We run inspection crews for ports and cable owners, and we want to build our own torpedo-shaped underwater drone, 30 a year. The crew finds an object by sonar, swims up and looks at it by camera, in the sea or in a freshwater dock, down to 300 m. It has to hold still in front of a thing, turn on the spot, go straight up and down, and do 5 knots on the way out. One charge should last 3 hours at inspection pace. The pilot needs one view ahead that can look 45 degrees up and down, and a second one of the ground in front. It also carries our imaging sonar, facing ahead: 102 mm long, 92 wide, 53 high, 24 V, 20 W, with four M4 threads in its top.

The link is the fibre on our boats' winches: 1,000 m, single-mode, 3 mm jacket, no power in it, never bent tighter than 30 mm radius. It can pull on the drone with 1,100 N. If the link or the power goes, the drone must come up by itself.

The boats are small. Two people handle it, so keep it under 60 kg and within 1.85 m long, 600 mm wide and 450 mm high over everything that sticks out. It gets hoisted by one hook (allow 1,000 N) and must stand on deck without a cradle. Crews repair things at sea with wet hands, so changing a main drive motor or the tether, or retrimming between salt and fresh water, mustn't mean opening the dry part.

**Design reasoning**

**What the sea and the boat ask**

At 300 m the sea presses with 30 bar, or 3 MPa. On a hull sealed at 209 mm diameter that is 103 kN on each end (π/4 × 209² × 3). The other loads are small: 1,000 N at the hook, 1,100 N at the tether, and the drone's own weight on deck. Three hours without power from above means a battery on board, and coming up unaided means that the drone always floats a little.

**Steering a body that has stopped**

One stern propeller with moving fins is the simplest drive, but fins give no force at rest, so it can't hold still or turn on the spot. I use two ducted propellers, 180 mm either side of the hull's axis, for ahead, astern and turning. Two upright tunnels, 1,012 mm apart, give heave and pitch. The four fins are fixed, and the lower two are feet.

Each side propeller gives about 85 N at 5 knots for 1.4 N m at 2,450 rpm, which is the motor's full rated torque. The pair's 170 N stands against an estimated 80 N of hull drag. A tunnel gives about 40 N for 0.43 N m out of its motor's 0.5. All drive directly, with no gearbox.

**A dry hull in three tubes**

One tube with a 5 mm wall would span 668 mm between the bulkheads' spigots and buckle at about 4.9 MPa by the usual short-tube formula. That is 1.6 times the working pressure, and out-of-roundness would eat into it. Three tubes on two inner joint rings leave no free span over 148 mm, and buckling rises to about 24 MPa. Yield then governs: 3 × 109.5 / 5 = 66 MPa in the thinnest unsupported wall, against some 240 MPa for aluminium 6061-T6. The rings also give screws for the pylons, band and lifting loop something to bite on without piercing the sealed space.

Each tube end seals on two O-rings, which sit on a 208.9 mm land. The sockets open to 211 mm ahead of it, so the seals pass the screw holes untouched. A dowel lets each joint close one way only, and pry slots open it.

The bulkheads are 16 mm plates. Over the aft one's 185 mm bore, the stress is 75 MPa with a clamped edge and 124 MPa with a free one, before the effect of the cable holes. A hole can up to double that, and 248 MPa would pass the yield, so the stress there has to be worked out, and the plates thickened if need be, before their pressure test.

**Turning a propeller without a shaft seal**

A rubbing seal at 30 bar wears, and it leaks into the motor when it does. Each side motor therefore sits in a dry aluminium can behind a titanium cup with a 1 mm wall, and magnets drive the propeller through it. The coupling slips at 4 N m, well above the motor's 1.4. The cup's wall carries 3 × 14.75 / 1 = 44 MPa. The wet hub runs on two open ceramic bearings. Tunnel motors are smaller, so flooded ones on water-lubricated bushes do.

The motor's leads end in a plug in the pod's nose, and epoxy in the cable stem shuts the pod off from the hull. Four screws free the motor, which draws back to be unplugged with the hull shut.

**Eyes, lamps and sonar in a wet head**

The head is a flooded fairing round separately sealed units, so no large window has to hold pressure. The front camera turns in a 76 mm dome on a small geared servo. Camera and cradle need under 0.01 N m (30 g at 20 mm), against 0.1 rated. The second camera is fixed, looking 56 degrees down. The sonar hangs from a folded plate in a chin pod with an open front. The chin pod is also the front foot.

**Floating level**

Battery and a steel keel bar lie low, and part of the foam lies high in the head. I budget 50 kg; the tally with cables is 51.7 kg against 50.97 litres, which leaves about 5.5 N of lift in seawater. The centre of mass is an estimated 12 mm under the centre of buoyancy: 51.7 × 9.81 × 0.012 = 6.1 N m of righting moment. That is soft. In a turn both propellers' torques roll the hull the same way, so the controller limits their sum to 1 N m, which heels it 9 degrees.

Slotted steel plates, seven with three shims in the chin and three at the stern, set the trim. Both stacks are outside the dry hull.

**The fibre's way out**

The tether's yarn is potted in a stainless anchor. A fairlead with a bell of 30 mm radius holds the anchor in its socket as a nut, so the fibre can't bend tighter when pulled sideways. The bell curves on past square until it runs into the round tail, as a rim there would kink the fibre once the drone backs past its tether. Their centres lie 110 − 30 = 80 mm apart, so they meet without a step. At 1,100 N the anchor's flange presses on the acetal with 4.8 MPa (229 mm²), and the anchor plate's four M5 screws carry 275 N each. A pin spanner releases it all from astern.

**Power and wiring**

The pack holds 48 V × 30 Ah = 1,440 Wh in 5 Ah cells, and charges at 4 A in about 8 hours. Motor drivers sit on the aft bulkhead, which the sea cools; the other boards lie on a deck over the battery. A contactor opens when the link is lost. Head cables pass beside the fore tunnel into six penetrators; pod cables run through the pylons. The leads to the drivers have a slack turn, so the stern can be drawn out to reach their plugs.

**Making thirty a year**

Thirty sets don't repay injection moulds. Hull tubes, rings, bulkheads and cans are turned, and pylons milled. The head halves and chin are formed from ABS sheet, which asks for draft: 1.2 and 3 degrees. Covers, tail halves, tunnel liners and propellers are printed in tough resin. The camera bracket, head plate and tunnel cheeks are laser-cut sheet, folded at a 3.5 mm inside radius. The ducts are turned from ABS tube.

**Order of assembly**

The fore bulkhead comes first, with tunnel, head and covers. The battery tray is tested and screwed to it. Tubes and rings slide over from astern, followed by the pods. The aft bulkhead, with drivers and aft tunnel, closes the hull; tail halves and tether go on last.

**Check against the brief**

- Size: met. 1,647 of 1,850 mm from dome to fairlead, 520 of 600 mm over the spikes on the ducts, 406 of 450 mm from the fins' feet to the loop.
- Mass under 60 kg: met, at 50 to 52 kg.
- 300 m: to be tested; the tube walls have ample margin, the bulkheads' holes are the doubt.
- Three hours: to be tested. 1,440 Wh / 320 W = 4.5 hours with a new pack, or 3.6 hours at 80% health. Cells of 3.5 Ah in the same size would give 1,008 Wh, which is 3.15 hours new and 2.5 aged. At full speed the pack lasts about 1.4 hours.
- 5 knots: to be tested with little tether out; missed with all of it trailing. 1,000 m of 3 mm jacket adds about 160 N (9.4 m² × 3.4 kPa × 0.005), which leaves about 4 knots. Will that do for the buyer? More takes stronger motors, with drivers and plugs to match.
- Holding still, turning, heave: to be tested. Nothing pushes it sideways, so in a cross current it must turn to face the flow. Must it also watch a thing across the flow? That takes two sideways thrusters, one near each end, as a single one above or below the dry hull would roll it over.
- Coming up unaided: missed with a long tether out, whose weight in water could cancel the lift. Without that, and with a dry hull, it rises at roughly 0.15 m/s, or half an hour from 300 m. Just over half a litre of water cancels the lift, so after a leak the tunnels drive it up first. A weight must drop when link or power fails; it takes the place of trim plates or brings its own foam. Its mass, which follows from the tether's weight in water, and a catch that lets go without current have still to be worked out.
- View 45 degrees up and down: met for the line of sight, missed for the whole picture. The fairing's rim lies 48 degrees up and 55 degrees down and cuts off the outer part at both ends. The dome must sit further forward in a wider opening, to suit the lens.
- Ground view: met. Aimed 56 degrees down, the camera looks at a spot 0.67 m ahead of it per metre of height.
- Sonar: met for fit and a clear face. The belly's skin just ahead reaches 122.6 mm below the hull's axis, and the face starts at 123; hung at 108, it would have its top 14.6 mm covered. With the switch it takes 1 A of a 5 A supply at 24 V. Its threads are assumed to lie 32 × 56 mm apart, which the buyer must confirm. The picture is to be tested.
- Tether: 30 mm bend met over the bell, at 30 mm, and the round tail, at 110; missed at the fins if the drone backs past its tether. A fin's edge, rounded at 5 mm, can still catch the tether, so the fins need a guard that keeps it off them; until then the pilot must keep it astern. The 1,100 N pull is to be tested straight astern, and missed square to the hull. It hangs on the yarn's grip in the epoxy, and bends the tunnel cheeks' feet with about 122 MPa (275 N × 14 mm on 21 × 3 mm). Pulled square to the hull, up or down, two of the feet would carry about 1,550 N each (1,100 × 298 / 106 / 2), or 690 MPa where the sheet yields at some 190. Either the tail shell must take that pull or the feet be stiffened.
- Hook: to be tested. Four M5 screws beside the loop carry 250 N each with the hook midway between them, but the rear two about 780 N each with it slid right aft; the 10 mm rod is estimated at 126 MPa.
- Standing on deck: met, on chin and two fins, about 135 N on each fin. That gives about 10 MPa at its tongue's corners, or 30 when set down at 3 g; ABS yields at about 40.
- Tether change without opening the dry part: met, as it plugs into a subsea socket behind the hull.
- Motor change: met for the hull, missed for the pod, whose own small dry space stands open until the new motor is on. Its socket must be kept dry meanwhile. The motor needs a closed can with a sealed underwater plug, which lengthens the pod.
- Salt to fresh: met without opening the dry hull, by taking off about 1.1 kg, which leaves about 3 N of lift. It uses up the whole stern stack, and the chin and the tail halves must come off to reach the plates.

**Still to be drawn**

The model that follows has none of these changes yet.

- Before release: drop weight, motor plug, dome, fin guard, cheeks' feet or tail shell, and thicker bulkheads if their holes need them.
- After the buyer's answer: top speed, sideways thrust.

design.py (build123d, millimetres) builds the pieces and their assembly, and ends with product, the parts list, where each made piece names the folder of its shop programs. Its other words: bodies: what moves as one, the first standing still; joins: how the copies of a body hold; joints: a tree, each at 0 in the pose drawn; cables: drawn only; order: each copy with the way it comes from, and how far; show: about six seconds of the product at work; yearly: how many are made in a year; spec: the ratings, loads, sizes and flows of such a product; drives: what moves each axis; balances: it walks, flies, swims or balances. Part 1 of 4:

FILE: design.py
"""A fibre-tethered inspection vehicle for 300 m of water. X runs aft from the nose, port is -Y."""
import math
from functools import cache
from typing import NamedTuple

from build123d import *


# ---------------------------------------------------------------- fasteners
PITCH = {2: 0.4, 3: 0.5, 4: 0.7, 5: 0.8, 6: 1, 10: 1.5, 12: 1.75, 20: 1.5}  # M20 is fine
TAP_DRILL = {2: 1.6, 3: 2.5, 4: 3.3, 5: 4.2, 6: 5, 10: 8.5, 12: 10.2, 20: 18.5}
CLEAR = {2: 2.4, 3: 3.4, 4: 4.5, 5: 5.5, 6: 6.6}
CAP_HEAD = {2: (3.8, 1.5), 3: (5.5, 2.5), 4: (7, 3), 5: (8.5, 4)}  # ISO 4762: head, key
BUTTON_HEAD = {3: (5.7, 1.65, 2), 4: (7.6, 2.2, 2.5), 5: (9.5, 2.75, 3), 6: (10.5, 3.3, 4)}  # ISO 7380: head, height, key
SUNK_HEAD = {3: (6.72, 2), 4: (8.96, 2.5), 5: (11.2, 3)}  # ISO 10642: head, key
HEX_HEAD = {5: (8, 3.5)}  # ISO 4017: flats, height
INSERT_D, INSERT_LENGTH = {2: 3, 4: 5.5}, {2: 3, 4: 6}  # bonded with epoxy, since resin does not melt
INSERT_HOLE = {size: d + 0.2 for size, d in INSERT_D.items()}
CLINCH_HOLE, STANDOFF_HOLE, STANDOFF_HEIGHT = 6.4, 4.2, 8
UP = (Align.CENTER, Align.CENTER, Align.MIN)


class Turned(NamedTuple):
    """A turned outline, from low z to high: corners (diameter, z) or (diameter, z, chamfer); grooves (root diameter, z, width)."""
    outside: list
    inside: list = []
    grooves: list = []


class Holes(NamedTuple):
    """Like holes, each starting at a place whose z points out of the metal."""
    places: list
    d: float
    depth: float
    tap: int = 0
    tap_depth: float = 0
    sink: float = 0


def clearance(places, size, depth, sunk=False):
    return Holes(places, CLEAR[size], depth, sink=SUNK_HEAD[size][0] * sunk)


def tapped(places, size, reach):
    """Tapped holes for a screw that enters by reach: the tap goes 1.5 pitches past its tip, the drill as much again."""
    spare = 1.5 * PITCH[size] + 0.05
    return Holes(places, TAP_DRILL[size], round(reach + 2 * spare, 2), size, round(reach + spare, 2))


def tapped_through(places, size, wall):
    return Holes(places, TAP_DRILL[size], wall + 4 * PITCH[size], size, wall + 2 * PITCH[size])


def pilot(holes):
    """The drilled holes that a reamer follows."""
    return holes._replace(d=round(holes.d - 0.2, 1), depth=holes.depth + 1)


def aim(at, way):
    return Plane(origin=at, z_dir=way).location


def around(r, z, angles):
    """Places on a cylinder about z, looking outward."""
    return [Rot(0, 0, a) * Pos(r, 0, z) * Rot(0, 90, 0) for a in angles]


def rows_of(r, origin, stations, angles):
    return [place for x in stations for place in around(r, x - origin, angles)]


def on_face(points, z, way=1):
    """Places on a plane across z, looking up or down."""
    return [Pos(x, y, z) * Rot(90 - 90 * way, 0, 0) for x, y in points]


def within(frame, places, lift=0):
    return [frame * place * Pos(0, 0, lift) for place in places]


def on_circle(d, angles):
    return [(d / 2 * math.cos(math.radians(a)), d / 2 * math.sin(math.radians(a))) for a in angles]


def across(half):
    return -half, half


def four(x, y):
    return [(-x, -y), (x, -y), (x, y), (-x, y)]


def aft(x):
    """On the hull's axis: z points aft, x to starboard, y up."""
    return Plane(origin=(x, 0, 0), x_dir=(0, 1, 0), z_dir=(1, 0, 0)).location


def ahead(x):
    """On the hull's axis: z points ahead, x to port, y up."""
    return Plane(origin=(x, 0, 0), x_dir=(0, -1, 0), z_dir=(-1, 0, 0)).location


def on_hull(x, angles, r=None):
    """Places on the hull's skin; 0 is starboard and 90 the top."""
    return [aft(x) * place for place in around(r or HULL_R, 0, angles)]


# ---------------------------------------------------------------- hull
HULL_D, HULL_BORE = 220, 206
HULL_R = HULL_D / 2
AXIS_Z = 203  # the tips of the lower fins touch the floor
BOW_X, FORE_SEAM, MAIN_SEAM, POD_SEAM, TAIL_SEAM = 506, 580, 802, 1136, 1326
COLLAR = 2  # each joint ring has a collar, this far to either side of its seam, on which both tubes stop
COVER_END, STERN_X = 520, 1342
REAR_SEAM = TAIL_SEAM - 6  # the aft bulkhead's collar bears on the tube's end with 104 kN at 300 m
SHELL = 3.5  # wall of all fairings but the chin
SHELL_R = HULL_R - SHELL
STEP_D = 2 * SHELL_R - 0.1  # where a fairing lies on a ring
SEAT_D, LAND_D, RING_BORE = 209, 208.9, 185
RING_MOUTH, RAMP = 200, 20  # a 20 degree ramp in each mouth lifts the tray into the ring
HULL_WAIST_X, HULL_WAIST_D, HULL_WAIST_RAMP = (624, 765), 219, 2  # the fore tube is turned down a little between its joints
BELT_EDGE = 124  # the centre tube is thicker in its middle
SOCKET_D, SPIGOT_D, LAND_LENGTH = 211, 210.8, 21.5  # wider than the seals, which so pass the screw holes untouched
SPIGOT_R = SPIGOT_D / 2
HULL_WALL = HULL_R - SPIGOT_R
SEAL_ROOT, SEAL_WIDTH, SEAL_PITCH = 203.4, 4.15, 8  # two O-rings 203 x 3.5 at each joint
PLATE = 16  # of both bulkheads
SCREW_EDGE, SPIGOT_LENGTH = 10, 36
KEY_ANGLE, DOWEL, DOWEL_DEPTH, DOWEL_EDGE, KEY_SLOT, KEY_LEAD = 260, (4, 8), 5, 4, (4.1, 7), 1  # a dowel in each spigot and a slot in each tube's end: a joint shuts one way only
PRY_ANGLES, PRY_SLOT = (100, 280), (16, 4)  # width, depth; two pry bars, twisted in them, draw a joint 12 off its seals
SIX = (30, 90, 150, 210, 270, 330)
LINK_SCREW, LINK = COLLAR + SCREW_EDGE, (36, 10, 2)
POD_SEAM_ANGLES = (60, 120, 240, 300)
MAIN_RING_SPAN, POD_RING_SPAN = (-38, 122), (-75, 56)  # from the seam
COVER_SCREWS_AFT, COVER_ANGLES_AFT = 513, (5, 45, 135, 175)
TAIL_SCREWS_X, TAIL_ANGLES = 1335, (115, 155, 205, 245)
CABLE_WAYS = [(-77, 25), (77, 25), (-80, 0), (80, 0), (77, -25), (-77, -25)]  # y, z of the head's cables
MOTOR_WAY, FIBRE_WAY, DEPTH_AT, ANODE_AT, ANODE = (0, -24), (-78, 0), (-34, 52), (0, 70), (30, 11)
FORE_RELIEF_AT, AFT_RELIEF_AT = (34, 52), (78, 0)  # gas from a failing cell leaves by two valves, far below the 6 bar that would shear a joint's screws
TRIM_R, TRIM_HALF, TRIM_TOP, TRIM_HEIGHT, TRIM_STUDS = 102, 54, -42, 52, [(-30, -60), (30, -60)]  # slotted: with the nuts slack, a plate drops off its studs
TRIM_T, SHIM_T = 5, 1  # a plate weighs 210 g and a shim 42
CHIN_STUD, STERN_STUD = (55, 7), (50, 10)  # length and reach; the chin takes a stack of 40, the stern one of 32
TRIM_FORE, TRIM_AFT = (7, 3), (3, 0)  # plates and shims for seawater, in the chin and on the aft bulkhead; the fine trim is done in the chin
PORT_X, TRANSPONDER_X = 543, 552
PORT_SEAL_D, PORT_SEAL_DEPTH, PORT_LEAD, PORT_THREAD, PORT_LAND, PORT_REACH = 16, 6.5, 0.6, 12, 6, 22
PORT_WALL = (174, 56)  # bore of the thick wall that the ports are tapped in, and its end from the bulkhead's face
PORTS = {"vent": (180, PORT_X, 31, 108.5), "charge": (0, PORT_X, 31, 106.5), "key": (270, PORT_X, 31, 108.5), "transponder": (90, TRANSPONDER_X, 51, 106.5)}  # angle, x, spot face, its radius
SMALL_SEAL = 2  # groove for a 1.5 mm cord
PORT_SHANK = [(PORT_THREAD, -PORT_REACH, 1.2), (PORT_THREAD, -PORT_LAND), (PORT_SEAL_D - 0.1, -PORT_LAND, 0.5), (PORT_SEAL_D - 0.1, 0)]
BLEED_SEAT, BLEED_FLANGE = 5, (16, 1.2)
VENT = Turned([*PORT_SHANK, (30, 0, 0.3), (30, 9, 1.5)], [(5, -PORT_REACH), (5, -8), (6, -8), (6, BLEED_SEAT), (17, BLEED_SEAT), (17, 9, 0.5)], [(13.7, -4, SMALL_SEAL), (9.4, -PORT_LAND - 3.15, 3.15)])
VENT_HOLES = [Holes(on_face(on_circle(22.5, (90, 270)), 9), 2.5, 4)]  # for a pin spanner

# ---------------------------------------------------------------- band and lifting loop
BAND_X, BAND_WIDTH, BAND_T, BAND_DROP = 845, 66, 3, 35
BAND_HOLE = 5.8  # ISO 273 coarse, as the band is rolled after its holes are cut
BAND_R = HULL_R + BAND_T
BAND_SCREWS = (BAND_X + 13, BAND_X + BAND_WIDTH - 13)
BLOCK_ANGLES, BLOCK_HEIGHT, BLOCK_T = (0, 180), 54, 10
BLOCK_WASHER = (15, 5.3, 1.2)
END_BAR_ANGLES, END_BAR = (211, 329), (BAND_WIDTH, 14, 6)
LOOP_BAR_T, LOOP_BAR_X, LOOP_BAR_END, LOOP_FOOT, LOOP_BAR_TOP = 12, MAIN_SEAM - 20, 920, 8, 126
LOOP_BAR_EYES, LOOP_BAR_EYE_D = (868, 885, 902), 6
LOOP_ANGLES = (82, 98)  # screws on both sides of the bar take the lift into the main ring
LOOP_D, LOOP_BEND, LOOP_SOCKET = 10, 20, 8  # hanging with 1 kN, the rod bears 126 MPa at most, wherever the hook sits
LOOP_PATH = [(858, LOOP_BAR_TOP - LOOP_SOCKET), (858, 198), (940, 198), (940, LOOP_BAR_TOP + LOOP_D / 2), (885, LOOP_BAR_TOP + LOOP_D / 2)]

# ---------------------------------------------------------------- head
HEAD_END = 352
FACE_X, FACE_Z, FACE_LEAN = 3, 16, 6
FACE_DRAFT, CHIN_DRAFT = 1.2, 3  # the head's halves are formed in hollow tools, the chin over a raised one
FLANK_LEAN, SCOOP_BLEND = 7, 5  # the ridge's flanks lean toward the lamps, and run out into the cheeks
HEAD_ROWS = [  # x; half width, bottom and top of the body; the same of the cheeks that are scooped out of it; half width of the ridge between its flanks
    (-9, 60, -20, 75, 26, 0, 40, 41),
    (-3, 67, -30, 89, 36, -9, 50, 41),
    (4, 74, -41, 97, 48, -19, 60, 41),
    (11, 80, -52, 102, 59, -28, 69, 41),
    (20, 86, -61, 107, 72, -39, 80, 42),
    (35, 97, -72, 114, 89, -55, 94, 44),
    (55, 107, -86, 121, 103, -73, 108, 50),
    (75, 114, -100, 126, 112, -93, 119, 59),
    (100, 119, -116, 129, 119, -116, 129, 69),
    (128, 121, -123, 131, 121, -123, 131, 72),
    (160, 119, -121, 128, 119, -121, 128, 71),
    (200, 115, -114, 118, 115, -114, 118, 69),
    (240, 111, -111, 112, 111, -111, 112, 67),
    (275, HULL_R, -HULL_R, HULL_R, HULL_R, -HULL_R, HULL_R, 66),
    (HEAD_END + 30, HULL_R, -HULL_R, HULL_R, HULL_R, -HULL_R, HULL_R, 66)]  # the tool runs on past the trimmed edge
FRONT_OPENING, LOWER_OPENING, TRIM_CORNER = 70, 77, 4
FACE_TABS, FACE_TAB_R, FACE_TAB_ROOT = (53, -51), 7, 4.5
TAB_PLATE, GLUE_GAP = (26, 8, 5), 0.15  # a tapped plate behind each tab, bonded to the port half
HEAD_SCREWS_X, HEAD_ANGLES, HEAD_SEAM_ANGLES = 340, (153, 207), (96, 264)
WEEP_D, AIR_HOLE, DRAIN_X = 4, (130, -8), 240  # air leaves at the crown, water at the chin's floor
LAMPS = [((30, -71, 58), (-7, -5.5, 4)), ((36, -72, -28), (-7, -5.5, -4.5))]  # port side: place on the skin, and aim
LAMP_D, LAMP_FACE, LAMP_HOLE = 44, -5, 48
LAMP_BODY_D, LAMP_STEP, LAMP_BACK, LAMP_FLOOR, LAMP_SCREWS = 32, -12, -22, 3, [(0, -10), (0, 10)]
LAMP_CUP = Turned([(LAMP_BODY_D + 6, LAMP_BACK - LAMP_FLOOR, 0.5), (LAMP_BODY_D + 6, LAMP_STEP - 3), (LAMP_HOLE - 0.15, LAMP_STEP - 3, 0.5), (LAMP_HOLE - 0.15, LAMP_FACE, 0.5)],
                  [(12, LAMP_BACK - LAMP_FLOOR), (12, LAMP_BACK), (LAMP_BODY_D + 1, LAMP_BACK), (LAMP_BODY_D + 1, LAMP_STEP), (LAMP_D + 0.5, LAMP_STEP), (LAMP_D + 0.5, LAMP_FACE)])  # bonded into the skin
LAMP_CUP_HOLES = clearance(on_face(LAMP_SCREWS, LAMP_BACK - LAMP_FLOOR, -1), 3, LAMP_FLOOR + 1)
FRONT_EYE, LOWER_EYE, LOWER_EYE_DIP = (31, 0, FACE_Z), (80, 0, -77), 56
FRONT = Plane(origin=FRONT_EYE, x_dir=(0, -1, 0), z_dir=(-1, 0, 0)).location
LOWER = Pos(LOWER_EYE) * Rot(0, -LOWER_EYE_DIP, 0) * ahead(0)
DOME_R, DOME_WALL, DOME_FLANGE_D, DOME_FLANGE_T, DOME_RING_T = 38, 4.5, 92, 5, 2
DOME_SCREWS = on_circle(85, SIX)
DOME_SEAL = (73, 2.6, 1.5)  # face groove for an O-ring 71 x 2: mean diameter, width, depth
CUP_FLANGE, CUP_FLOOR, CUP_BACK = -13, -26, -36
CUP = Turned([(76, CUP_BACK, 2), (76, CUP_FLANGE), (DOME_FLANGE_D, CUP_FLANGE, 0.5), (DOME_FLANGE_D, -DOME_FLANGE_T, 0.5)],
             [(10, CUP_BACK), (10, CUP_FLOOR), (67, CUP_FLOOR), (67, -DOME_FLANGE_T, 0.3)])
CUP_SCREWS, YOKE_SCREWS = four(14, 14), [(0, -22), (0, 22)]
CUP_HOLES = [tapped(on_face(CUP_SCREWS, CUP_BACK, -1), 4, 5), tapped(on_face(YOKE_SCREWS, CUP_FLOOR), 3, 5)]
DOME_HOLES = tapped_through(on_face(DOME_SCREWS, -DOME_FLANGE_T), 3, -DOME_FLANGE_T - CUP_FLANGE)
CAMERA_SIDE, CAMERA_BACK, CAMERA_SCREWS = 19, -9, [(-6, -6), (6, 6)]
CRADLE_HALF, CRADLE_T, YOKE_T, YOKE_GAP, YOKE_FOOT, PRINT_PLAY = 12, 2, 4, 0.5, 3, 0.2
YOKE_OUT = CRADLE_HALF + YOKE_GAP + YOKE_T
SERVO, SERVO_NOSE, SERVO_EARS, SERVO_SPLINE = (16.8, 8, 23.5), 6, (8.6, -20.1), 4  # height, thickness, length
TILT_RANGE, TILT_BEARING = 45, (3, 7, 3)  # 683: bore, outside, width
SHEET_T, SHEET_BEND = 3, 3.5
HEAD_PLATE_X, HEAD_RING_X, HEAD_RING_LENGTH, HEAD_RING_WEB, HEAD_RING_SKIRT = 160, 352, 39, 8, 5  # the covers lie on the skirt
BRACKET_HALF, BRACKET_TOP, BRACKET_TAB_TOP = 26, 82, -46
BRACKET_UPPER, BRACKET_LOWER = [(-14, 72), (14, 72)], [(-14, -58), (14, -58)]
RODS, ROD_D = four(66, 44), 12
ROD_LENGTH = HEAD_RING_X - HEAD_RING_WEB - HEAD_PLATE_X - SHEET_T
SPACER_D, SPACER_WALL, SPACER_LENGTH = 10, 2, 90
FOAM_R, FOAM_T, FOAM_SLABS, FOAM_FLAT, FOAM_HOLE = 105.5, 48, 3, -96, 12.5
RING_FOAM_R, RING_FOAM_T = 97.5, HEAD_RING_LENGTH - HEAD_RING_WEB
CROWN_FOAM_R, CROWN_FOAM_Z, CROWN_FOAM_FLAT, CROWN_FOAM_T = 110, 12, 52, 54  # high in the head, where it steadies the roll
COMPASS, COMPASS_Z, COMPASS_GLAND, COMPASS_SCREWS = (45, 36, 22), -10, 8, [(-14, 0), (14, 0)]  # on the head plate, 430 from the battery and its leads
SONAR_X, SONAR, SONAR_TOP = 124, (102, 92, 53), -123  # its face starts just under the belly's skin ahead
SONAR_SCREWS, SONAR_PLUG = [(x, y) for x in (182, 214) for y in (-28, 28)], (141, 36)
CHIN_TRIM_X, CHIN_TRIM_DROP = 236, 86  # the fore trim hangs on a flange of the sonar's shelf
SHELF_HALF, BELLY_OPENING = 40, (SONAR_X - 2, 290, 47)
CHIN_X, CHIN_HALF, CHIN_BOTTOM, CHIN_HEEL, CHIN_END, CHIN_TOP = 119, 63, -192, 280, 347, -88
CHIN_HEEL_R, CHIN_EDGE_R, CHIN_WINDOW = 45, 15, (47, -177)  # half width and sill
CHIN_BEVEL, CHIN_BOW, CHIN_RADII = (26, 14), 5, (200, 22, 24)  # along and across; how far the front bows out; the rounds of the bow and at both ends of the bevel
CHIN_SCREWS, CHIN_SCREW_DROP = (200, 311), 6  # x, and how far under the belly
CHIN_SEAM, CHIN_SEAM_Z, CHIN_SEAM_END, CHIN_SEAM_SAW = 0.6, -174, 175, 25
CHIN_WALL, CHIN_GAP = 4, 0.3
CHIN_LUG, CHIN_LUG_SLOPE, CHIN_LUG_GAP = (15, 6, 10), 28, 0.2  # bonded under the belly, it takes one of the chin's screws: length, thickness and height

# ---------------------------------------------------------------- tunnels
CHEEK_LENGTH = BOW_X - HEAD_RING_X
TUNNEL_OFFSET = 88  # from the bulkhead's face
TUNNELS = (BOW_X - TUNNEL_OFFSET, STERN_X + TUNNEL_OFFSET)
TUNNEL_R, MOUTH_R, LINER_WALL, MOUTH_Z = 48, 52, 3, 82
MOUTH_RIM_R, MOUTH_HOLE_R = 54, 54.8
CHEEK_Y, CHEEK_HALF, CHEEK_FOOT, CHEEK_TAB, CHEEK_NOTCH = 55, 63, 82, 28, 42
CHEEK_FEET, CHEEK_TABS, LINER_SCREWS = four(72, 53), four(40, 53), (-18, 18)
TUNNEL_MOTOR_D, TUNNEL_MOTOR_Z, TUNNEL_ROTOR_D = 40, (-34, -14, 20), 36  # foot, top of the base, top of the rotor
MOUNT_T, MOUNT_SCREWS, ROTOR_SCREWS, TUNNEL_HUB_TOP = 5, four(9, 9), [(-8, 0), (8, 0)], 5
TUNNEL_PROP_R, TUNNEL_PITCH, TUNNEL_BLADE = 46.5, 70, [(16, 18, 4), (27, 25, 3.2), (38, 28, 2.6), (47, 22, 2)]  # radius, chord, thickness
SEAM_GAP = 0.3
LAP_X, LAP_DROP, LAP_PROUD, LAP_SCREWS = (HEAD_END + SEAM_GAP, 505), 12, 1, (364, 420, 474)

# ---------------------------------------------------------------- side pods; z runs aft from a pod's nose, x outboard
POD_X, POD_Y, POD_D = 1054, 180, 64
POD_NOSE_RADII = (18, 46)
CAN_Z, COLLAR_Z, CAN_END, CAN_SEAT_D, CAN_TAIL_D = 83, 128, 186, 54, 58
WAIST_D, WAIST_WIDTH = 62, 8  # a shallow band ahead of each of the pod's two seams
POD_FLAT, STEM_Z, STEM_D, STEM_MID_D, STEM_WAY, STEM_BORE, STEM_END = 29.5, 61, 14, 16.5, 17.5, 9, 12
STEM_PLAY, STEM_SEAL_ROOT, STEM_SEALS = 0.1, 11.7, (4, 8.5)  # the stem floats on two O-rings at each end: it tilts through 0.5 of offset and bears no load
POD_SCREWS, PYLON_SCREWS, POD_SCREW_SEAT, PYLON_SCREW_SEAT = (32, 47), (94, 112), 18, 13
POD_DOWELS, POD_DOWEL = (39.5, 74), (5, 12)  # half in the pylon, half in the nose, they hold 100 N m; the pylon's foot holds 70, and lifting the tail by the ducts asks 25
COUNTERBORE = 10
CAN_SCREWS_Z, DIAGONALS = CAN_Z + 6, (45, 135, 225, 315)
CAN_SOCKET_D, CAN_SOCKET_END = 55, CAN_Z + 9.5  # wider than the nose's seal
STATOR_D, STATOR_Z, ROTOR_D, ROTOR_Z, ROTOR_BORE = 52, (107, 165), 29, (111, 161), 10
BEARING_BORE, BEARING_D, BEARING_W, BEARING_Z = 8, 22, 7, (96, 170)  # 608
SHAFT_SEAT, CAN_SEAT = BEARING_BORE + 0.006, BEARING_D - 0.01  # k5, M7
NOSE_END, WIRE_WAY = BEARING_Z[0] + BEARING_W, (18, 11)
CHANNEL_WIDTH, CHANNEL_DEPTH, LEAD_EXIT = 10, 9, 30  # the stator's leads leave at this angle for one turn in the nose's channel, so that the can draws back by 60 to be unplugged
CHANNEL_FLOOR = NOSE_END - CHANNEL_DEPTH
POD_SOCKET_LENGTH, POD_PLUG_D, POD_PLUG_NOSE = 10, 9.6, (8, 3.2, 6)  # the nose's diameter, key flat and length; the stator keeps the plug in
CUP_SEAT_D, KEEPER_Z, KEEPER_T, FLANGE_T = 34, BEARING_Z[1] + BEARING_W, 1.5, 3
BARRIER_BORE, BARRIER_D, MAGNET_Z, COUPLING_PIN_Z = 27.5, 29.5, (197, 227), 191
INNER_MAGNET_D, OUTER_MAGNET = 26, (31, 37)  # eight poles
# The hub runs on two open ceramic ball bearings, through which the sea flows. The front one takes the 85 N ahead, a tenth of its static rating, to the axle's shoulder; the rear one the thrust astern to the nut.
HUB_BEARING, HUB_BORE, HUB_TAIL_D = (10, 22, 6), 18.5, 29  # 6900: bore, outside, width; their play moves the magnet ring by 0.1 of its 0.75 gap
AXLE_D, AXLE_PLAY, AXLE_Z, AXLE_THREAD, AXLE_SHOULDER = HUB_BEARING[0], 0.03, (235, 269), 18, (12.5, 1)
AXLE_WASHER, AXLE_NUT_HEIGHT, POD_ANODE = (12, 6.4, 1.6), 7, (16, 20, 12)  # the anode's diameter, length and thread
HUB_SEATS = Holes(on_face([(0, 0)], AXLE_Z[0], -1) + on_face([(0, 0)], AXLE_Z[1]), HUB_BEARING[1] + 0.03, HUB_BEARING[2])
END_FLOAT, STEM_FLOAT, STEM_LEAD = 0.3, 0.3, 15.4
FLANGE_SCREWS, BARRIER_SCREWS = on_circle(46, DIAGONALS), on_circle(46, (0, 90, 180, 270))  # the duct carrier's, and the cup's own
POD_LEADS, POTTING = [(4.5, -1.1), (2, 2.3)], (2, 42)  # diameter and height of the motor and Hall leads; epoxy round them shuts the pod off from the hull
NOSE_WAIST = [(POD_D, CAN_Z - WAIST_WIDTH - 1), (WAIST_D, CAN_Z - WAIST_WIDTH), (WAIST_D, CAN_Z)]
NOSE_SPIGOT = Turned([(CAN_SOCKET_D - 0.06, CAN_Z), (CAN_SOCKET_D - 0.06, CAN_SOCKET_END - 0.2, 0.3), (CAN_SEAT_D - 0.06, CAN_SOCKET_END - 0.2), (CAN_SEAT_D - 0.06, NOSE_END, 1)],
                     [(0, BEARING_Z[0] - 1.5), (18, BEARING_Z[0] - 1.5), (18, BEARING_Z[0] - 0.1), (BEARING_D, BEARING_Z[0] - 0.1), (BEARING_D, NOSE_END, 0.4)], [(50.9, 96, 2.65)])
NOSE_HOLES = [tapped(around(CAN_SOCKET_D / 2, CAN_SCREWS_Z, DIAGONALS), 3, 5.5), Holes(on_face([(WIRE_WAY[0], 0)], NOSE_END), WIRE_WAY[1], NOSE_END - STEM_Z + 2)]
STEM_DRILL, STEM_DRILL_DEPTH = 13.5, 54
CAN = Turned([(POD_D, CAN_Z, 0.8), (POD_D, COLLAR_Z - WAIST_WIDTH - 1), (WAIST_D, COLLAR_Z - WAIST_WIDTH), (WAIST_D, COLLAR_Z, 0.3), (CAN_TAIL_D, COLLAR_Z), (CAN_TAIL_D, CAN_END, 0.8)],
             [(CAN_SOCKET_D, CAN_Z, 0.8), (CAN_SOCKET_D, CAN_SOCKET_END), (CAN_SEAT_D, CAN_SOCKET_END + 2), (CAN_SEAT_D, NOSE_END + 1),
              (STATOR_D, NOSE_END + 3), (STATOR_D, STATOR_Z[1]), (46, STATOR_Z[1]), (46, BEARING_Z[1] - 2.5), (18, BEARING_Z[1] - 2.5),
              (18, BEARING_Z[1]), (CAN_SEAT, BEARING_Z[1]), (CAN_SEAT, KEEPER_Z, 0.3), (CUP_SEAT_D, KEEPER_Z), (CUP_SEAT_D, CAN_END, 0.6)])
CAN_HOLES = [clearance(around(POD_D / 2, CAN_SCREWS_Z, DIAGONALS), 3, 7, sunk=True), tapped(on_face(FLANGE_SCREWS + BARRIER_SCREWS, CAN_END), 3, 7)]
SHAFT = Turned([(SHAFT_SEAT, BEARING_Z[0], 0.4), (SHAFT_SEAT, NOSE_END), (ROTOR_BORE - 0.04, NOSE_END, 0.4), (ROTOR_BORE - 0.04, ROTOR_Z[1]), (12, ROTOR_Z[1]), (12, BEARING_Z[1]),
                (SHAFT_SEAT, BEARING_Z[1]), (SHAFT_SEAT, KEEPER_Z), (BEARING_BORE - 0.03, KEEPER_Z + 1), (BEARING_BORE - 0.03, 205, 0.5)])
SHAFT_HOLES = [Holes(around(BEARING_BORE / 2, COUPLING_PIN_Z, (0,)), 3, BEARING_BORE + 3)]
BARRIER = Turned([(CUP_SEAT_D - 0.06, KEEPER_Z + KEEPER_T, 0.5), (CUP_SEAT_D - 0.06, CAN_END), (CAN_TAIL_D, CAN_END, 0.3), (CAN_TAIL_D, CAN_END + FLANGE_T, 0.3), (BARRIER_D, CAN_END + FLANGE_T),
                  (BARRIER_D, AXLE_Z[0] - AXLE_SHOULDER[1], 0.5), (AXLE_SHOULDER[0], AXLE_Z[0] - AXLE_SHOULDER[1]), (AXLE_SHOULDER[0], AXLE_Z[0]),
                  (AXLE_D - AXLE_PLAY, AXLE_Z[0]), (AXLE_D - AXLE_PLAY, AXLE_Z[1] + END_FLOAT, 0.5), (6, AXLE_Z[1] + END_FLOAT), (6, AXLE_Z[1] + AXLE_THREAD, 0.7)],
                 [(BARRIER_BORE, KEEPER_Z + KEEPER_T, 0.3), (BARRIER_BORE, MAGNET_Z[1] + 2), (0, MAGNET_Z[1] + 2)], [(31.7, 181, SMALL_SEAL), (4.6, AXLE_Z[1] + END_FLOAT, 1.6)])
BARRIER_HOLES = [clearance(on_face(FLANGE_SCREWS, CAN_END + FLANGE_T), 3, FLANGE_T + 2), clearance(on_face(BARRIER_SCREWS, CAN_END + FLANGE_T), 3, FLANGE_T + 2, sunk=True)]
STEM_MID = POD_Y - POD_FLAT - SPIGOT_R - STEM_FLOAT
STEM = Turned([(STEM_D - STEM_PLAY, -STEM_END, 0.6), (STEM_D - STEM_PLAY, 0), (STEM_MID_D, 0, 0.3), (STEM_MID_D, STEM_MID, 0.3), (STEM_D - STEM_PLAY, STEM_MID), (STEM_D - STEM_PLAY, STEM_MID + STEM_END, 0.6)],
              [(STEM_BORE, -STEM_END), (STEM_BORE, STEM_MID + STEM_END)], [(STEM_SEAL_ROOT, end + way * z - SMALL_SEAL / 2, SMALL_SEAL) for end, way in ((0, -1), (STEM_MID, 1)) for z in STEM_SEALS])
PYLON_T, PYLON_EDGE_R, PYLON_ROOT, PYLON_TIP, PYLON_TOE = 24, 10, (-17, 138), (24, 78), 5
PYLON_SPAN = POD_Y - POD_FLAT - HULL_R
POD_DOWEL_DEPTH = POD_DOWEL[1] / 2 + 2
NOSE_DOWELS = Holes([place for z in POD_DOWELS for place in around(POD_FLAT, z, [180])], POD_DOWEL[0] + 0.03, POD_DOWEL_DEPTH)
PYLON_DOWELS = Holes([aim((x, PYLON_SPAN, 0), (0, 1, 0)) for x in POD_DOWELS], POD_DOWEL[0], POD_DOWEL_DEPTH)
DUCT_Z, DUCT_BORE_R, DUCT_R, DUCT_LIP, PROP_R = (176, 268), 59, 65, 4, 58  # the lip is a full round of this radius
DUCT_TAPER, DUCT_EXIT = (194, 218), (8, 61.5, 64)  # from the lip's width to the duct's; length, inside and outside radius of its trailing edge
STRUT_T, STRUT_ROOT_R, STRUT_FOOT, STRUT_TIP = 6, 6.5, 150, (183, CAN_END + 2 * FLANGE_T)
DUCT_SCREWS = around(DUCT_BORE_R + 2 * DUCT_LIP, sum(STRUT_TIP) / 2, (0, 90, 180, 270))
CARRIER = Turned([(POD_D, COLLAR_Z + SEAM_GAP, 0.5), (POD_D, STRUT_FOOT), *((2 * DUCT_BORE_R - 0.1, z) for z in STRUT_TIP)],
                 [(CAN_TAIL_D + 0.2, COLLAR_Z + SEAM_GAP, 0.5), (CAN_TAIL_D + 0.2, CAN_END + FLANGE_T), (BARRIER_D + 2, CAN_END + FLANGE_T), (BARRIER_D + 2, STRUT_TIP[1])])
CARRIER_HOLES = [clearance(on_face(FLANGE_SCREWS, STRUT_TIP[1]), 3, FLANGE_T + 1), tapped(within(Location(), DUCT_SCREWS, -2 * DUCT_LIP), 3, 8)]
SPIKE_X, SPIKE_D, SPIKE_SCREWS = 70, 20, (236, 246)
SPIKE = Turned([(11, 220), (SPIKE_D, 231), (SPIKE_D, 251), (17, 264), (13, 280), (8, 299), (2, 321)])
SPIKE_HOLES = clearance(rows_of(SPIKE_D / 2, 0, SPIKE_SCREWS, [0]), 3, SPIKE_D, sunk=True)
DUCT_HOLES = [clearance(DUCT_SCREWS, 3, 2 * DUCT_LIP + 1, sunk=True), tapped_through(rows_of(DUCT_R, 0, SPIKE_SCREWS, [0]), 3, DUCT_R - DUCT_BORE_R)]
HUB_D, PROP_Z, PROP_PITCH, PROP_BLADE = 50, 217, 125, [(19, 26, 5), (32, 34, 4.2), (46, 36, 3), (58.5, 24, 2)]  # radius, chord, thickness

# ---------------------------------------------------------------- tail
TAIL_CENTRE = 1536.5  # so placed, the round tail meets the fairlead's bell without a step
# On deck each lower fin is a foot for 135 N: it gives by 4, and fin and shell bear 6 MPa (10 at the tongue's corners), three times that when set down at 3 g.
FIN_T, FIN_EDGE_R, FIN_TIP, FIN_NOSE_R = 12, 5, 284, 115
FIN_ROOT_X, FIN_TIP_X, FIN_CORNER_R = (1350, 1576), (1457, 1603), 6
TONGUE_X, TONGUE_DEPTH, FIN_SCREWS, SOCKET_WALL, SOCKET_PLAY = (1400, 1560), 16, (1420, 1548), 6, 0.1  # the tongue reaches past the foot
TAIL_RIBS, TAIL_RIB_T, TAIL_RIB_R = (1393, 1437, 1482), 6, 92  # they take the fins' bending into the shell
TAIL_FRAME_X, TAIL_FRAME_T, TAIL_FRAME_R = 1530, 10, 74  # a deep rib over the feet
TAIL_CLAMP = (1610, 52)  # x, z of the screws that join the halves
ANCHOR_PLATE_X, ANCHOR_PLATE, ANCHOR_PLATE_T = STERN_X + CHEEK_LENGTH + SPACER_LENGTH, (98, 124), 5
TAIL_FOAM_R, TAIL_FOAM_T, TAIL_FOAM_SLOT, TAIL_FOAM_HOLE = 105, SPACER_LENGTH / 2, 11, 10.5
SOCKET_NOTCH = (67, 69, 32)  # y, z and width of the notches into which the fins' sockets slide
FRAME_REBATE = (TAIL_FRAME_R - 1, TAIL_FRAME_T + 2)  # radius and depth of the step in the tail foam that takes the deep rib
STERN_FOAM_R, STERN_FOAM_STEP, STERN_FOAM_HOLE, STERN_FOAM_RECESS = 95, (91, 7), 24, (58, 6)
TIP_FOAM_R, TIP_FOAM_T, TIP_FOAM_BOSS, TIP_FOAM_HOLE = 82, 12, (60, 37, 17), 56  # round the fairlead; radius, half height and length of its boss between the halves' screws
SIDE_FOAM, SIDE_FOAM_X, SIDE_FOAM_LENGTH = [(CHEEK_Y + SHEET_T, 6), (90, 6), (85, 31), (73, 50), (CHEEK_Y + SHEET_T, 58)], STERN_X + 24, 126  # four strips on the aft cheeks
# The tether ends in a plug that goes into a socket on the anchor plate from astern; the fairlead is its nut. Here z runs aft from the plate's front face
ANCHOR_THREAD, ANCHOR_D, ANCHOR_Z, ANCHOR_FLANGE, ANCHOR_BORE = 20, 14, (-12, 16.5), (18, 5), 9
ANCHOR_END = ANCHOR_Z[1] + ANCHOR_FLANGE[1]
FIBRE_D, FIBRE_BEND = 3, 30
ANCHOR_FLOOR, ANCHOR_NECK = 10, FIBRE_D + 0.2  # the tether's yarn is potted in the cup ahead of the floor; the neck behind it guides the jacket to the bell
ANCHOR = Turned([(ANCHOR_D, ANCHOR_Z[0], 0.8), (ANCHOR_D, ANCHOR_Z[1]), (ANCHOR_FLANGE[0], ANCHOR_Z[1], 0.3), (ANCHOR_FLANGE[0], ANCHOR_END, 0.3)],
                [(ANCHOR_BORE, ANCHOR_Z[0]), (ANCHOR_BORE, ANCHOR_FLOOR), (ANCHOR_NECK, ANCHOR_FLOOR), (ANCHOR_NECK, ANCHOR_END)])
PLUG_D, PLUG_TIP, PLUG_BACK, POTTING_TOP = 10, -24, -7, -5
TETHER_SOCKET = Turned([(8, -44), (22, -32), (22, 0), (ANCHOR_THREAD, 0), (ANCHOR_THREAD, ANCHOR_Z[1], 1)],
                       [(0, PLUG_TIP), (PLUG_D + 0.1, PLUG_TIP), (PLUG_D + 0.1, ANCHOR_Z[0] - 0.2), (ANCHOR_D + 0.1, ANCHOR_Z[0] - 0.2), (ANCHOR_D + 0.1, ANCHOR_Z[1], 0.5)])
TETHER_FLANGE, TETHER_SCREWS = (56, 28, 5), [(-22, 0), (22, 0)]
FAIRLEAD_Z, FAIRLEAD_LENGTH, FAIRLEAD_D, FAIRLEAD_BODY_D, FAIRLEAD_RIM = ANCHOR_PLATE_T + 1, 48, 87, 30, 6  # it closes the stern
FAIRLEAD_THROAT, FAIRLEAD_FLARE = FIBRE_D + 0.4, FAIRLEAD_LENGTH - FIBRE_BEND  # pulled aside, the tether lies on the bell from its start, and turns by under 1 degree at the epoxy
FAIRLEAD_MOUTH = FAIRLEAD_THROAT + 2 * FIBRE_BEND  # the crown of a bell at the fibre's least radius, which curves on past it into the round tail
FAIRLEAD_BLANK = FAIRLEAD_LENGTH + 1  # before the bell is turned
FAIRLEAD = Turned([(FAIRLEAD_BODY_D, 0, 1), (FAIRLEAD_BODY_D, FAIRLEAD_FLARE), (FAIRLEAD_D, FAIRLEAD_LENGTH - FAIRLEAD_RIM), (FAIRLEAD_D, FAIRLEAD_BLANK)], [(FAIRLEAD_THROAT, 0), (FAIRLEAD_THROAT, FAIRLEAD_BLANK)])
FAIRLEAD_THREAD = tapped(on_face([(0, 0)], 0, -1), ANCHOR_THREAD, ANCHOR_Z[1] - FAIRLEAD_Z)._replace(depth=ANCHOR_END - FAIRLEAD_Z)
FAIRLEAD_HOLES = [Holes(on_face(on_circle(68, DIAGONALS[::2]), FAIRLEAD_LENGTH), 2.5, 5)]  # for a pin spanner

DRY_FACE = BOW_X + PLATE
DECK_T, DECK_TOP, DECK_HALF, DECK_RIM, DECK_BEND, DECK_X, RIM_SCREW_Z = 2, -8, 76, 10, 2.5, (580, 1268), 2
GROMMET_AT, GROMMET = (930, 0), (25, 19, 29, 2.5)  # hole, bore, flange, flange's thickness
TRAY_POSTS, POST_LENGTH, POST_STUD = [(-50, 56), (50, 56), (-66, -42), (66, -42)], 60, 8  # hexagon posts hold the front cradle to the bulkhead
CRADLE_THICK, CRADLE_POCKET, CRADLE_R, CRADLE_FLAT, CRADLE_BEVEL = 15, 8, RING_BORE / 2 - 0.4, 87, 5  # whole rings, which the hull's bores hold every way
WINDOW_R, WINDOW_CORNER, WINDOW_RELIEF, LUG_R, LIMBER_R = 80, 4, (34, 3), 8, 3.5  # the relief passes the screw heads under the deck, the limber hole the bilge
BATTERY, BATTERY_R, BATTERY_TOP, BATTERY_PLAY = (500, 112, 60), 22, -18, 0.5
BATTERY_PAD, BATTERY_INSET = (70, 30, 3), 6  # a foam pad on each end of the pack, squeezed by a third
BATTERY_X = DRY_FACE + POST_LENGTH + CRADLE_THICK - BATTERY_INSET
CRADLES_X = (BATTERY_X + BATTERY_INSET, BATTERY_X + BATTERY[0] - BATTERY_INSET)
KEEL = (25, 10)
KEEL_Z = BATTERY_TOP - BATTERY[2] - KEEL[1] / 2
KEEL_SCREWS = [(-7, KEEL_Z), (7, KEEL_Z)]
BOARD_T = 1.6
CONTROL_AT, CONTROL_SIZE, CONTROL_HOLES = (750, 0), (100, 90), four(45, 40)
POWER_AT, POWER_SIZE, POWER_HOLES = (1022, 0), (140, 110), four(65, 50)
FUSE_AT, FUSE_PEG = (-26, 38), 2.4
DRIVER_AT, DRIVER_SIZE, DRIVER_HOLES, DRIVER_LIFT = four(35, 35), (58, 58), four(24.5, 24.5), 4
DRIVER_PAD = (0, 5, 38, 14)  # x, y, length, width of the thermal pad under the transistors
CONTROL_PLUGS = {"supply": (42, -22), "bus": (42, 4), "computer": (42, 24), "transponder": (4, 38), "depth": (-22, 38), "servo": (-42, 24),
                 "leak": (-42, 8), "starboard lamps": (-42, -8), "port lamps": (-42, -24)}
POWER_PLUGS = {"battery": (-56, 32), "contactor": (56, 32), "drive 1": (62, 0), "drive 2": (48, 0), "drive 3": (34, 0), "drive 4": (20, 0), "coil": (62, -18), "charge": (-62, 8), "key": (-62, -8),
               "control": (-62, -30), "computer": (-48, -48), "encoder": (-34, -48), "switch": (-19, -48)}
DRIVER_PLUGS = {"supply": (-23, 9), "motor": (0, 23.5), "hall": (0, -24.5), "bus in": (-24, -10), "bus out": (24, -10)}
UNITS = {  # x, y, length, width, height; sockets on the lid
    "Video encoder": (636, -34, 70, 54, 22, {"front": (-24, -14), "lower": (-24, 14), "supply": (24, -14), "net": (24, 14)}),
    "Network switch": (636, 34, 70, 54, 22, {"sonar": (-24, 14), "encoder": (-8, -14), "computer": (24, 2), "supply": (24, -16), "fibre": (24, 19)}),
    "Computer": (865, -24, 90, 70, 28, {"control": (-34, 22), "net": (-34, 0), "attitude": (-34, -22), "supply": (34, -22)}),
    "Contactor": (1135, 14, 50, 36, 32, {"main": (0, 7), "coil": (0, -10)}),
    "Splice tray": (1218, -20, 84, 84, 10, {"tether": (-30, 16), "patch": (-30, -16)})}
FORE_LEAK_AT, AFT_LEAK_AT, LEAK_PROBE = (0, -80), (0, -86), (24, 10, 6)  # at the foot of each bulkhead, where water gathers when that end dips
BILGE_PROBE = (0.5, 12, 1.5, 6)  # edge, length, thickness, angle; stuck in each bulkhead's mouth, it is wet once 0.04 litres stand in the level hull


def unit_screws(name):
    return [(side * (UNITS[name][2] / 2 - 8), 0) for side in (-1, 1)]


# ---------------------------------------------------------------- outlines and holes of the hull's pieces
def seal_grooves(end, way):
    """Two grooves behind the end of a spigot that points this way along z."""
    return [(SEAL_ROOT, end - way * (7.5 + k * SEAL_PITCH) - SEAL_WIDTH / 2, SEAL_WIDTH) for k in (0, 1)]


def spigot_end(end):
    return [(SPIGOT_D, end - LAND_LENGTH, 0.4), (LAND_D, end - LAND_LENGTH), (LAND_D, end - 2.5), (LAND_D - 1.4, end)]


def mouth(end, way):
    """The ramp at the end of a bore that opens this way along z."""
    return [(RING_BORE, end - way * RAMP), (RING_MOUTH, end)][::way]


def bulkhead(outside, seam, recess):
    end = seam + SPIGOT_LENGTH
    return Turned([*outside, (SPIGOT_D, seam), *spigot_end(end)], [(0, PLATE), *recess, *mouth(end, 1)], seal_grooves(end, 1))


def joint_ring(start, end):
    collar = [(SPIGOT_D, -COLLAR), (HULL_D, -COLLAR, 0.3), (HULL_D, COLLAR, 0.3), (SPIGOT_D, COLLAR)]
    return Turned([*((d, start - z, *chamfer) for d, z, *chamfer in spigot_end(0)[::-1]), *collar, *spigot_end(end)],
                  [*mouth(start, -1), *mouth(end, 1)], seal_grooves(start, -1) + seal_grooves(end, 1))


def tube_end(depth, belt):
    """The socket for a spigot, a 20 degree lead-in, and the bore, on which the seals seat."""
    lead = depth - LAND_LENGTH + 0.3
    return [(SOCKET_D, 0, 0.6), (SOCKET_D, lead), (SEAT_D, lead + 2.75), *[(SEAT_D, BELT_EDGE - 3), (HULL_BORE, BELT_EDGE)] * belt]


def hull_tube(length, fore, rear, belt=False, waist=()):
    ramps = [corner for z, way in zip(waist, (1, -1)) for corner in [(HULL_D, z), (HULL_WAIST_D, z + way * HULL_WAIST_RAMP)][::way]]
    return Turned([(HULL_D, 0, 0.6), *ramps, (HULL_D, length, 0.6)], [*tube_end(fore, belt), *((d, length - z, *chamfer) for d, z, *chamfer in tube_end(rear, belt)[::-1])])


def dowel_seats(stations, angle=KEY_ANGLE):
    """Reamed deeper than the dowel is pressed, so that it stays clear of the reamer's lead."""
    return Holes(rows_of(SPIGOT_R, 0, stations, [angle]), DOWEL[0], DOWEL_DEPTH + 1.5)


def mirrored(angles):
    return [*angles, *(-a for a in angles)]


def both_sides(angles):
    return [a + turn for a in angles for turn in (0, 180)]


def flipped(points):
    """Places (y, z) as a piece sees them whose own z points ahead."""
    return [(-y, z) for y, z in points]


BAND_ANGLES = (*BLOCK_ANGLES, *END_BAR_ANGLES, *LOOP_ANGLES)
POD_STATIONS, PYLON_STATIONS = [POD_X + z for z in POD_SCREWS], [POD_X + z for z in PYLON_SCREWS]
WALL_DRILL = HULL_WALL + 3
FORE_BULKHEAD = bulkhead([(STEP_D, 0, 1), (STEP_D, COVER_END - BOW_X), (HULL_D, COVER_END - BOW_X, 0.4), (HULL_D, FORE_SEAM - BOW_X, 0.3)], FORE_SEAM - BOW_X,
                         [(PORT_WALL[0], PLATE), (*PORT_WALL, 1), (RING_BORE, PORT_WALL[1])])
WET_HOLES = tapped(on_face([*CHEEK_FEET, ANODE_AT], 0, -1), 5, 9)
FORE_BULKHEAD_HOLES = [
    tapped(rows_of(SPIGOT_R, BOW_X, [FORE_SEAM + SCREW_EDGE], SIX), 5, 7.5), tapped(rows_of(STEP_D / 2, BOW_X, [COVER_SCREWS_AFT], mirrored(COVER_ANGLES_AFT)), 4, 6.5),
    tapped_through(on_face([*CABLE_WAYS, MOTOR_WAY, DEPTH_AT, FORE_RELIEF_AT], 0, -1), 10, PLATE), WET_HOLES,
    tapped(on_face(TRAY_POSTS, PLATE), 5, POST_STUD), tapped(on_face([FORE_LEAK_AT], PLATE), 3, 6)]
FORE_DOWEL, AFT_DOWEL = dowel_seats([FORE_SEAM - BOW_X + DOWEL_EDGE]), dowel_seats([STERN_X - REAR_SEAM + DOWEL_EDGE], 180 - KEY_ANGLE)
RING_DOWELS = dowel_seats(across(COLLAR + DOWEL_EDGE))
AFT_BULKHEAD = bulkhead([(STEP_D, 0, 1), (STEP_D, STERN_X - TAIL_SEAM), (HULL_D, STERN_X - TAIL_SEAM, 0.4), (HULL_D, STERN_X - REAR_SEAM, 0.3)], STERN_X - REAR_SEAM, [(RING_BORE, PLATE)])
DRIVER_SCREWS = [(y + u, z + v) for y, z in DRIVER_AT for u, v in DRIVER_HOLES]
AFT_BULKHEAD_HOLES = [
    tapped(around(SPIGOT_R, STERN_X - REAR_SEAM + SCREW_EDGE, SIX), 5, 7.5), tapped(around(STEP_D / 2, STERN_X - TAIL_SCREWS_X, both_sides(TAIL_ANGLES)), 4, 6.5),
    tapped_through(on_face(flipped([MOTOR_WAY, FIBRE_WAY, AFT_RELIEF_AT]), 0, -1), 10, PLATE), WET_HOLES, tapped(on_face(TRIM_STUDS, 0, -1), 5, STERN_STUD[1]),
    tapped(on_face(DRIVER_SCREWS, PLATE), 3, 4.4), tapped(on_face([AFT_LEAK_AT], PLATE), 3, 6)]
MAIN_RING = joint_ring(*MAIN_RING_SPAN)
MAIN_RING_HOLES = [tapped(rows_of(SPIGOT_R, 0, (-LINK_SCREW, LINK_SCREW), SIX), 4, 7.5), tapped(rows_of(SPIGOT_R, MAIN_SEAM, BAND_SCREWS, BAND_ANGLES), 5, 7.5)]

POD_RING = joint_ring(*POD_RING_SPAN)
POD_RING_HOLES = [tapped(rows_of(SPIGOT_R, 0, across(LINK_SCREW), POD_SEAM_ANGLES), 5, 7.5), tapped(rows_of(SPIGOT_R, POD_SEAM, POD_STATIONS + PYLON_STATIONS, BLOCK_ANGLES), 5, 7.5),
                  Holes(rows_of(SPIGOT_R, POD_SEAM, [POD_X + STEM_Z], BLOCK_ANGLES), STEM_D, 20, sink=STEM_LEAD)]
CENTRE_TUBE_X, REAR_TUBE_X = MAIN_SEAM + COLLAR, POD_SEAM + COLLAR
FORE_TUBE = hull_tube(MAIN_SEAM - COLLAR - FORE_SEAM, SPIGOT_LENGTH, -MAIN_RING_SPAN[0] - COLLAR, waist=[x - FORE_SEAM for x in HULL_WAIST_X])
FORE_TUBE_HOLES = [clearance(around(HULL_R, SCREW_EDGE, SIX), 5, WALL_DRILL, sunk=True), clearance(rows_of(HULL_R, FORE_SEAM, [MAIN_SEAM - LINK_SCREW], SIX), 4, WALL_DRILL)]
CENTRE_TUBE = hull_tube(POD_SEAM - COLLAR - CENTRE_TUBE_X, MAIN_RING_SPAN[1] - COLLAR, -POD_RING_SPAN[0] - COLLAR, belt=True)
CENTRE_TUBE_HOLES = [clearance(around(HULL_R, SCREW_EDGE, SIX), 4, WALL_DRILL), clearance(rows_of(HULL_R, CENTRE_TUBE_X, BAND_SCREWS, BAND_ANGLES), 5, WALL_DRILL),
                     clearance(rows_of(HULL_R, CENTRE_TUBE_X, POD_STATIONS, BLOCK_ANGLES), 5, WALL_DRILL), Holes(rows_of(HULL_R, CENTRE_TUBE_X, [POD_X + STEM_Z], BLOCK_ANGLES), STEM_WAY, WALL_DRILL),
                     clearance(rows_of(HULL_R, CENTRE_TUBE_X, [POD_SEAM - LINK_SCREW], POD_SEAM_ANGLES), 5, WALL_DRILL, sunk=True)]
REAR_TUBE = hull_tube(REAR_SEAM - REAR_TUBE_X, POD_RING_SPAN[1] - COLLAR, SPIGOT_LENGTH)
REAR_TUBE_HOLES = [clearance(around(HULL_R, SCREW_EDGE, POD_SEAM_ANGLES) + rows_of(HULL_R, REAR_TUBE_X, [REAR_SEAM - SCREW_EDGE], SIX), 5, WALL_DRILL, sunk=True),
                   clearance(rows_of(HULL_R, REAR_TUBE_X, PYLON_STATIONS, BLOCK_ANGLES), 5, WALL_DRILL)]
HEAD_RING = Turned([(STEP_D, -HEAD_RING_SKIRT, 0.5), (STEP_D, HEAD_RING_LENGTH, 1)],
                   [(203, -HEAD_RING_SKIRT, 0.5), (203, 0), (100, 0, 0.5), (100, HEAD_RING_WEB, 0.5), (197, HEAD_RING_WEB), (197, HEAD_RING_LENGTH, 0.5)])
HEAD_RING_HOLES = [tapped_through(around(STEP_D / 2, HEAD_RING_X - HEAD_SCREWS_X, both_sides(HEAD_ANGLES + HEAD_SEAM_ANGLES)), 4, 8),
                   clearance(on_face(CHEEK_TABS + RODS, 0, -1), 5, HEAD_RING_WEB + 2), Holes(on_face(flipped(CABLE_WAYS), 0, -1), FOAM_HOLE, HEAD_RING_WEB + 2)]
ROD = Turned([(ROD_D, 0, 0.5), (ROD_D, ROD_LENGTH, 0.5)])
ROD_HOLES = [tapped(on_face([(0, 0)], 0, -1) + on_face([(0, 0)], ROD_LENGTH), 5, 13)]
KEEL_LENGTH = CRADLES_X[1] - CRADLES_X[0]
KEEL_HOLES = [tapped([place for z, way in ((0, -1), (KEEL_LENGTH, 1)) for place in on_face([(y, 0) for y, _ in KEEL_SCREWS], z, way)], 5, 10)]
CRADLE_HOLES = [clearance([aim((y, RIM_SCREW_Z, -CRADLE_THICK / 2), (y, 0, 0)) for y in across(CRADLE_FLAT)], 5, CRADLE_FLAT - DECK_HALF + 2)]
FIN_HOLES = [tapped([aim((x - FIN_ROOT_X[0], HULL_R - TONGUE_DEPTH, 0), (0, -1, 0)) for x in FIN_SCREWS], 4, 16 - SOCKET_WALL)]
LOOP_BAR_HOLES = [clearance([aim((MAIN_SEAM + x - LOOP_BAR_X, HULL_R + LOOP_FOOT, LOOP_BAR_T / 2), (0, 1, 0)) for x in (-LINK_SCREW, LINK_SCREW)], 4, LOOP_FOOT + 2),
                  Holes([aim((LOOP_PATH[0][0] - LOOP_BAR_X, LOOP_BAR_TOP, LOOP_BAR_T / 2), (0, 1, 0))], LOOP_D + 0.2, LOOP_SOCKET + 0.5),
                  Holes(on_face([(x - LOOP_BAR_X, (BAND_R + LOOP_BAR_TOP) / 2) for x in LOOP_BAR_EYES], LOOP_BAR_T), LOOP_BAR_EYE_D, LOOP_BAR_T + 2)]


# ---------------------------------------------------------------- features that the pieces share
def corners(outline, bore=False):
    """The corners (diameter, z) of a turned outline, with its chamfers drawn."""
    out = []
    for k, (d, z, *chamfer) in enumerate(outline):
        if not chamfer:
            out.append((d, z))
            continue
        for n in (k - 1, k + 1):
            d1, z1 = outline[n][:2] if 0 <= n < len(outline) else (d + (2 if bore else -2), z)
            share = chamfer[0] / math.hypot((d1 - d) / 2, z1 - z)
            out.append((round(d + (d1 - d) * share, 3), round(z + (z1 - z) * share, 3)))
    return out


def half_section(shape, plane=Plane.XZ):
    """The sketch to revolve about z."""
    outside, inside = corners(shape.outside), corners(shape.inside, bore=True)
    low, high = outside[0][1], outside[-1][1]
    inside = inside or [(0, low), (0, high)]
    inside = [(0, low)] * (inside[0][1] > low) + inside + [(0, high)] * (inside[-1][1] < high)
    with BuildSketch(plane) as section:
        Polygon(*[(d / 2, z) for d, z in outside + inside[::-1]], align=None)
        for root, z, width in shape.grooves:
            with Locations((root / 2, z)):
                Rectangle(HULL_R, width, align=Align.MIN, mode=Mode.SUBTRACT)
    return section.sketch


def drill(*sets):
    """Cuts the holes from the piece that is being built; threads are plain, at their major diameter."""
    for holes in sets:
        r, sink, lead = holes.d / 2, holes.sink / 2, 0.2
        steps = [(holes.tap / 2, lead), (holes.tap / 2, -holes.tap_depth), (r, -holes.tap_depth)] if holes.tap else [(sink + lead, lead), (r, r - sink)] if sink else [(r, lead)]
        outline = Face(Wire.make_polygon([(x, 0, z) for x, z in [(0, lead), *steps, (r, -holes.depth), (0, -holes.depth)]]))
        with Locations(*holes.places):
            add(Solid.revolve(outline, 360, Axis.Z), mode=Mode.SUBTRACT)


def rod(d, z0, z1, at=(Location(),), mode=Mode.ADD):
    """A cylinder from z0 to z1 at each place."""
    with Locations(*[place * Pos(0, 0, z0) for place in at]):
        Cylinder(d / 2, z1 - z0, align=UP, mode=mode)


def bore(d, z0, z1, at=(Location(),)):
    rod(d, z0, z1, at, Mode.SUBTRACT)


def block(x, y, z, mode=Mode.ADD):
    """A box between two values along each axis."""
    with Locations((min(x), min(y), min(z))):
        Box(*(abs(b - a) for a, b in (x, y, z)), align=Align.MIN, mode=mode)


def folded(face_line, thickness, radius, plane):
    """The edge of a bent strip: one of its faces runs through the points, and the metal lies to their left."""
    points = [Vector(*p) for p in face_line]
    ways = [(b - a).normalized() for a, b in zip(points, points[1:])]
    lefts = [Vector(-w.Y, w.X) for w in ways]
    mitres = [lefts[0], *((a + b) / (1 + a.dot(b)) for a, b in zip(lefts, lefts[1:])), lefts[-1]]
    others = [p + m * thickness for p, m in zip(points, mitres)]
    with BuildSketch(plane) as edge:
        Polygon(*[(p.X, p.Y) for p in points + others[::-1]], align=None)
        for k in range(1, len(points) - 1):
            inner, outer = (others[k], points[k]) if ways[k - 1].cross(ways[k]).Z > 0 else (points[k], others[k])
            fillet(edge.vertices().sort_by_distance(inner)[0], radius)
            fillet(edge.vertices().sort_by_distance(outer)[0], radius + thickness)
    return edge.sketch


def blade(rows, pitch, z):
    """Sections of a propeller's blade along x, each turned to its pitch angle."""
    return [Plane.YZ.offset(r) * Pos(0, z) * Rot(0, 0, math.degrees(math.atan(pitch / (2 * math.pi * r)))) * Face(Wire(Edge.make_ellipse(chord / 2, thick / 2))) for r, chord, thick in rows]


# ---------------------------------------------------------------- head
def even(rows, count):
    """Rows at even steps, on curves that pass through the given ones and never overshoot them."""
    steps = [math.hypot(b[0] - a[0], max(abs(v - u) for u, v in zip(a[1:], b[1:]))) for a, b in zip(rows, rows[1:])]
    rates = [[(v - u) / h for u, v in zip(a, b)] for a, b, h in zip(rows, rows[1:], steps)]
    slopes = [rates[0], *([2 * p * q / (p + q) if p * q > 0 else 0 for p, q in zip(a, b)] for a, b in zip(rates, rates[1:])), rates[-1]]
    out = []
    for i in range(count):
        s, k = i * sum(steps) / (count - 1), 0
        while k < len(steps) - 1 and s > steps[k]:
            s, k = s - steps[k], k + 1
        t, h = s / steps[k], steps[k]
        out.append([(1 + 2 * t) * (1 - t) ** 2 * a + t * (1 - t) ** 2 * h * p + t * t * (3 - 2 * t) * b + t * t * (t - 1) * h * q for a, b, p, q in zip(rows[k], rows[k + 1], slopes[k], slopes[k + 1])])
    return out


def oval(angle, mid, half, low, high):
    """How far an ellipse lies from the height mid, at an angle from straight up."""
    s, c, off = math.sin(angle) / half, 2 * math.cos(angle) / (high - low), (2 * mid - low - high) / (high - low)
    return (math.sqrt(c * c + s * s * (1 - off * off)) - c * off) / (s * s + c * c)
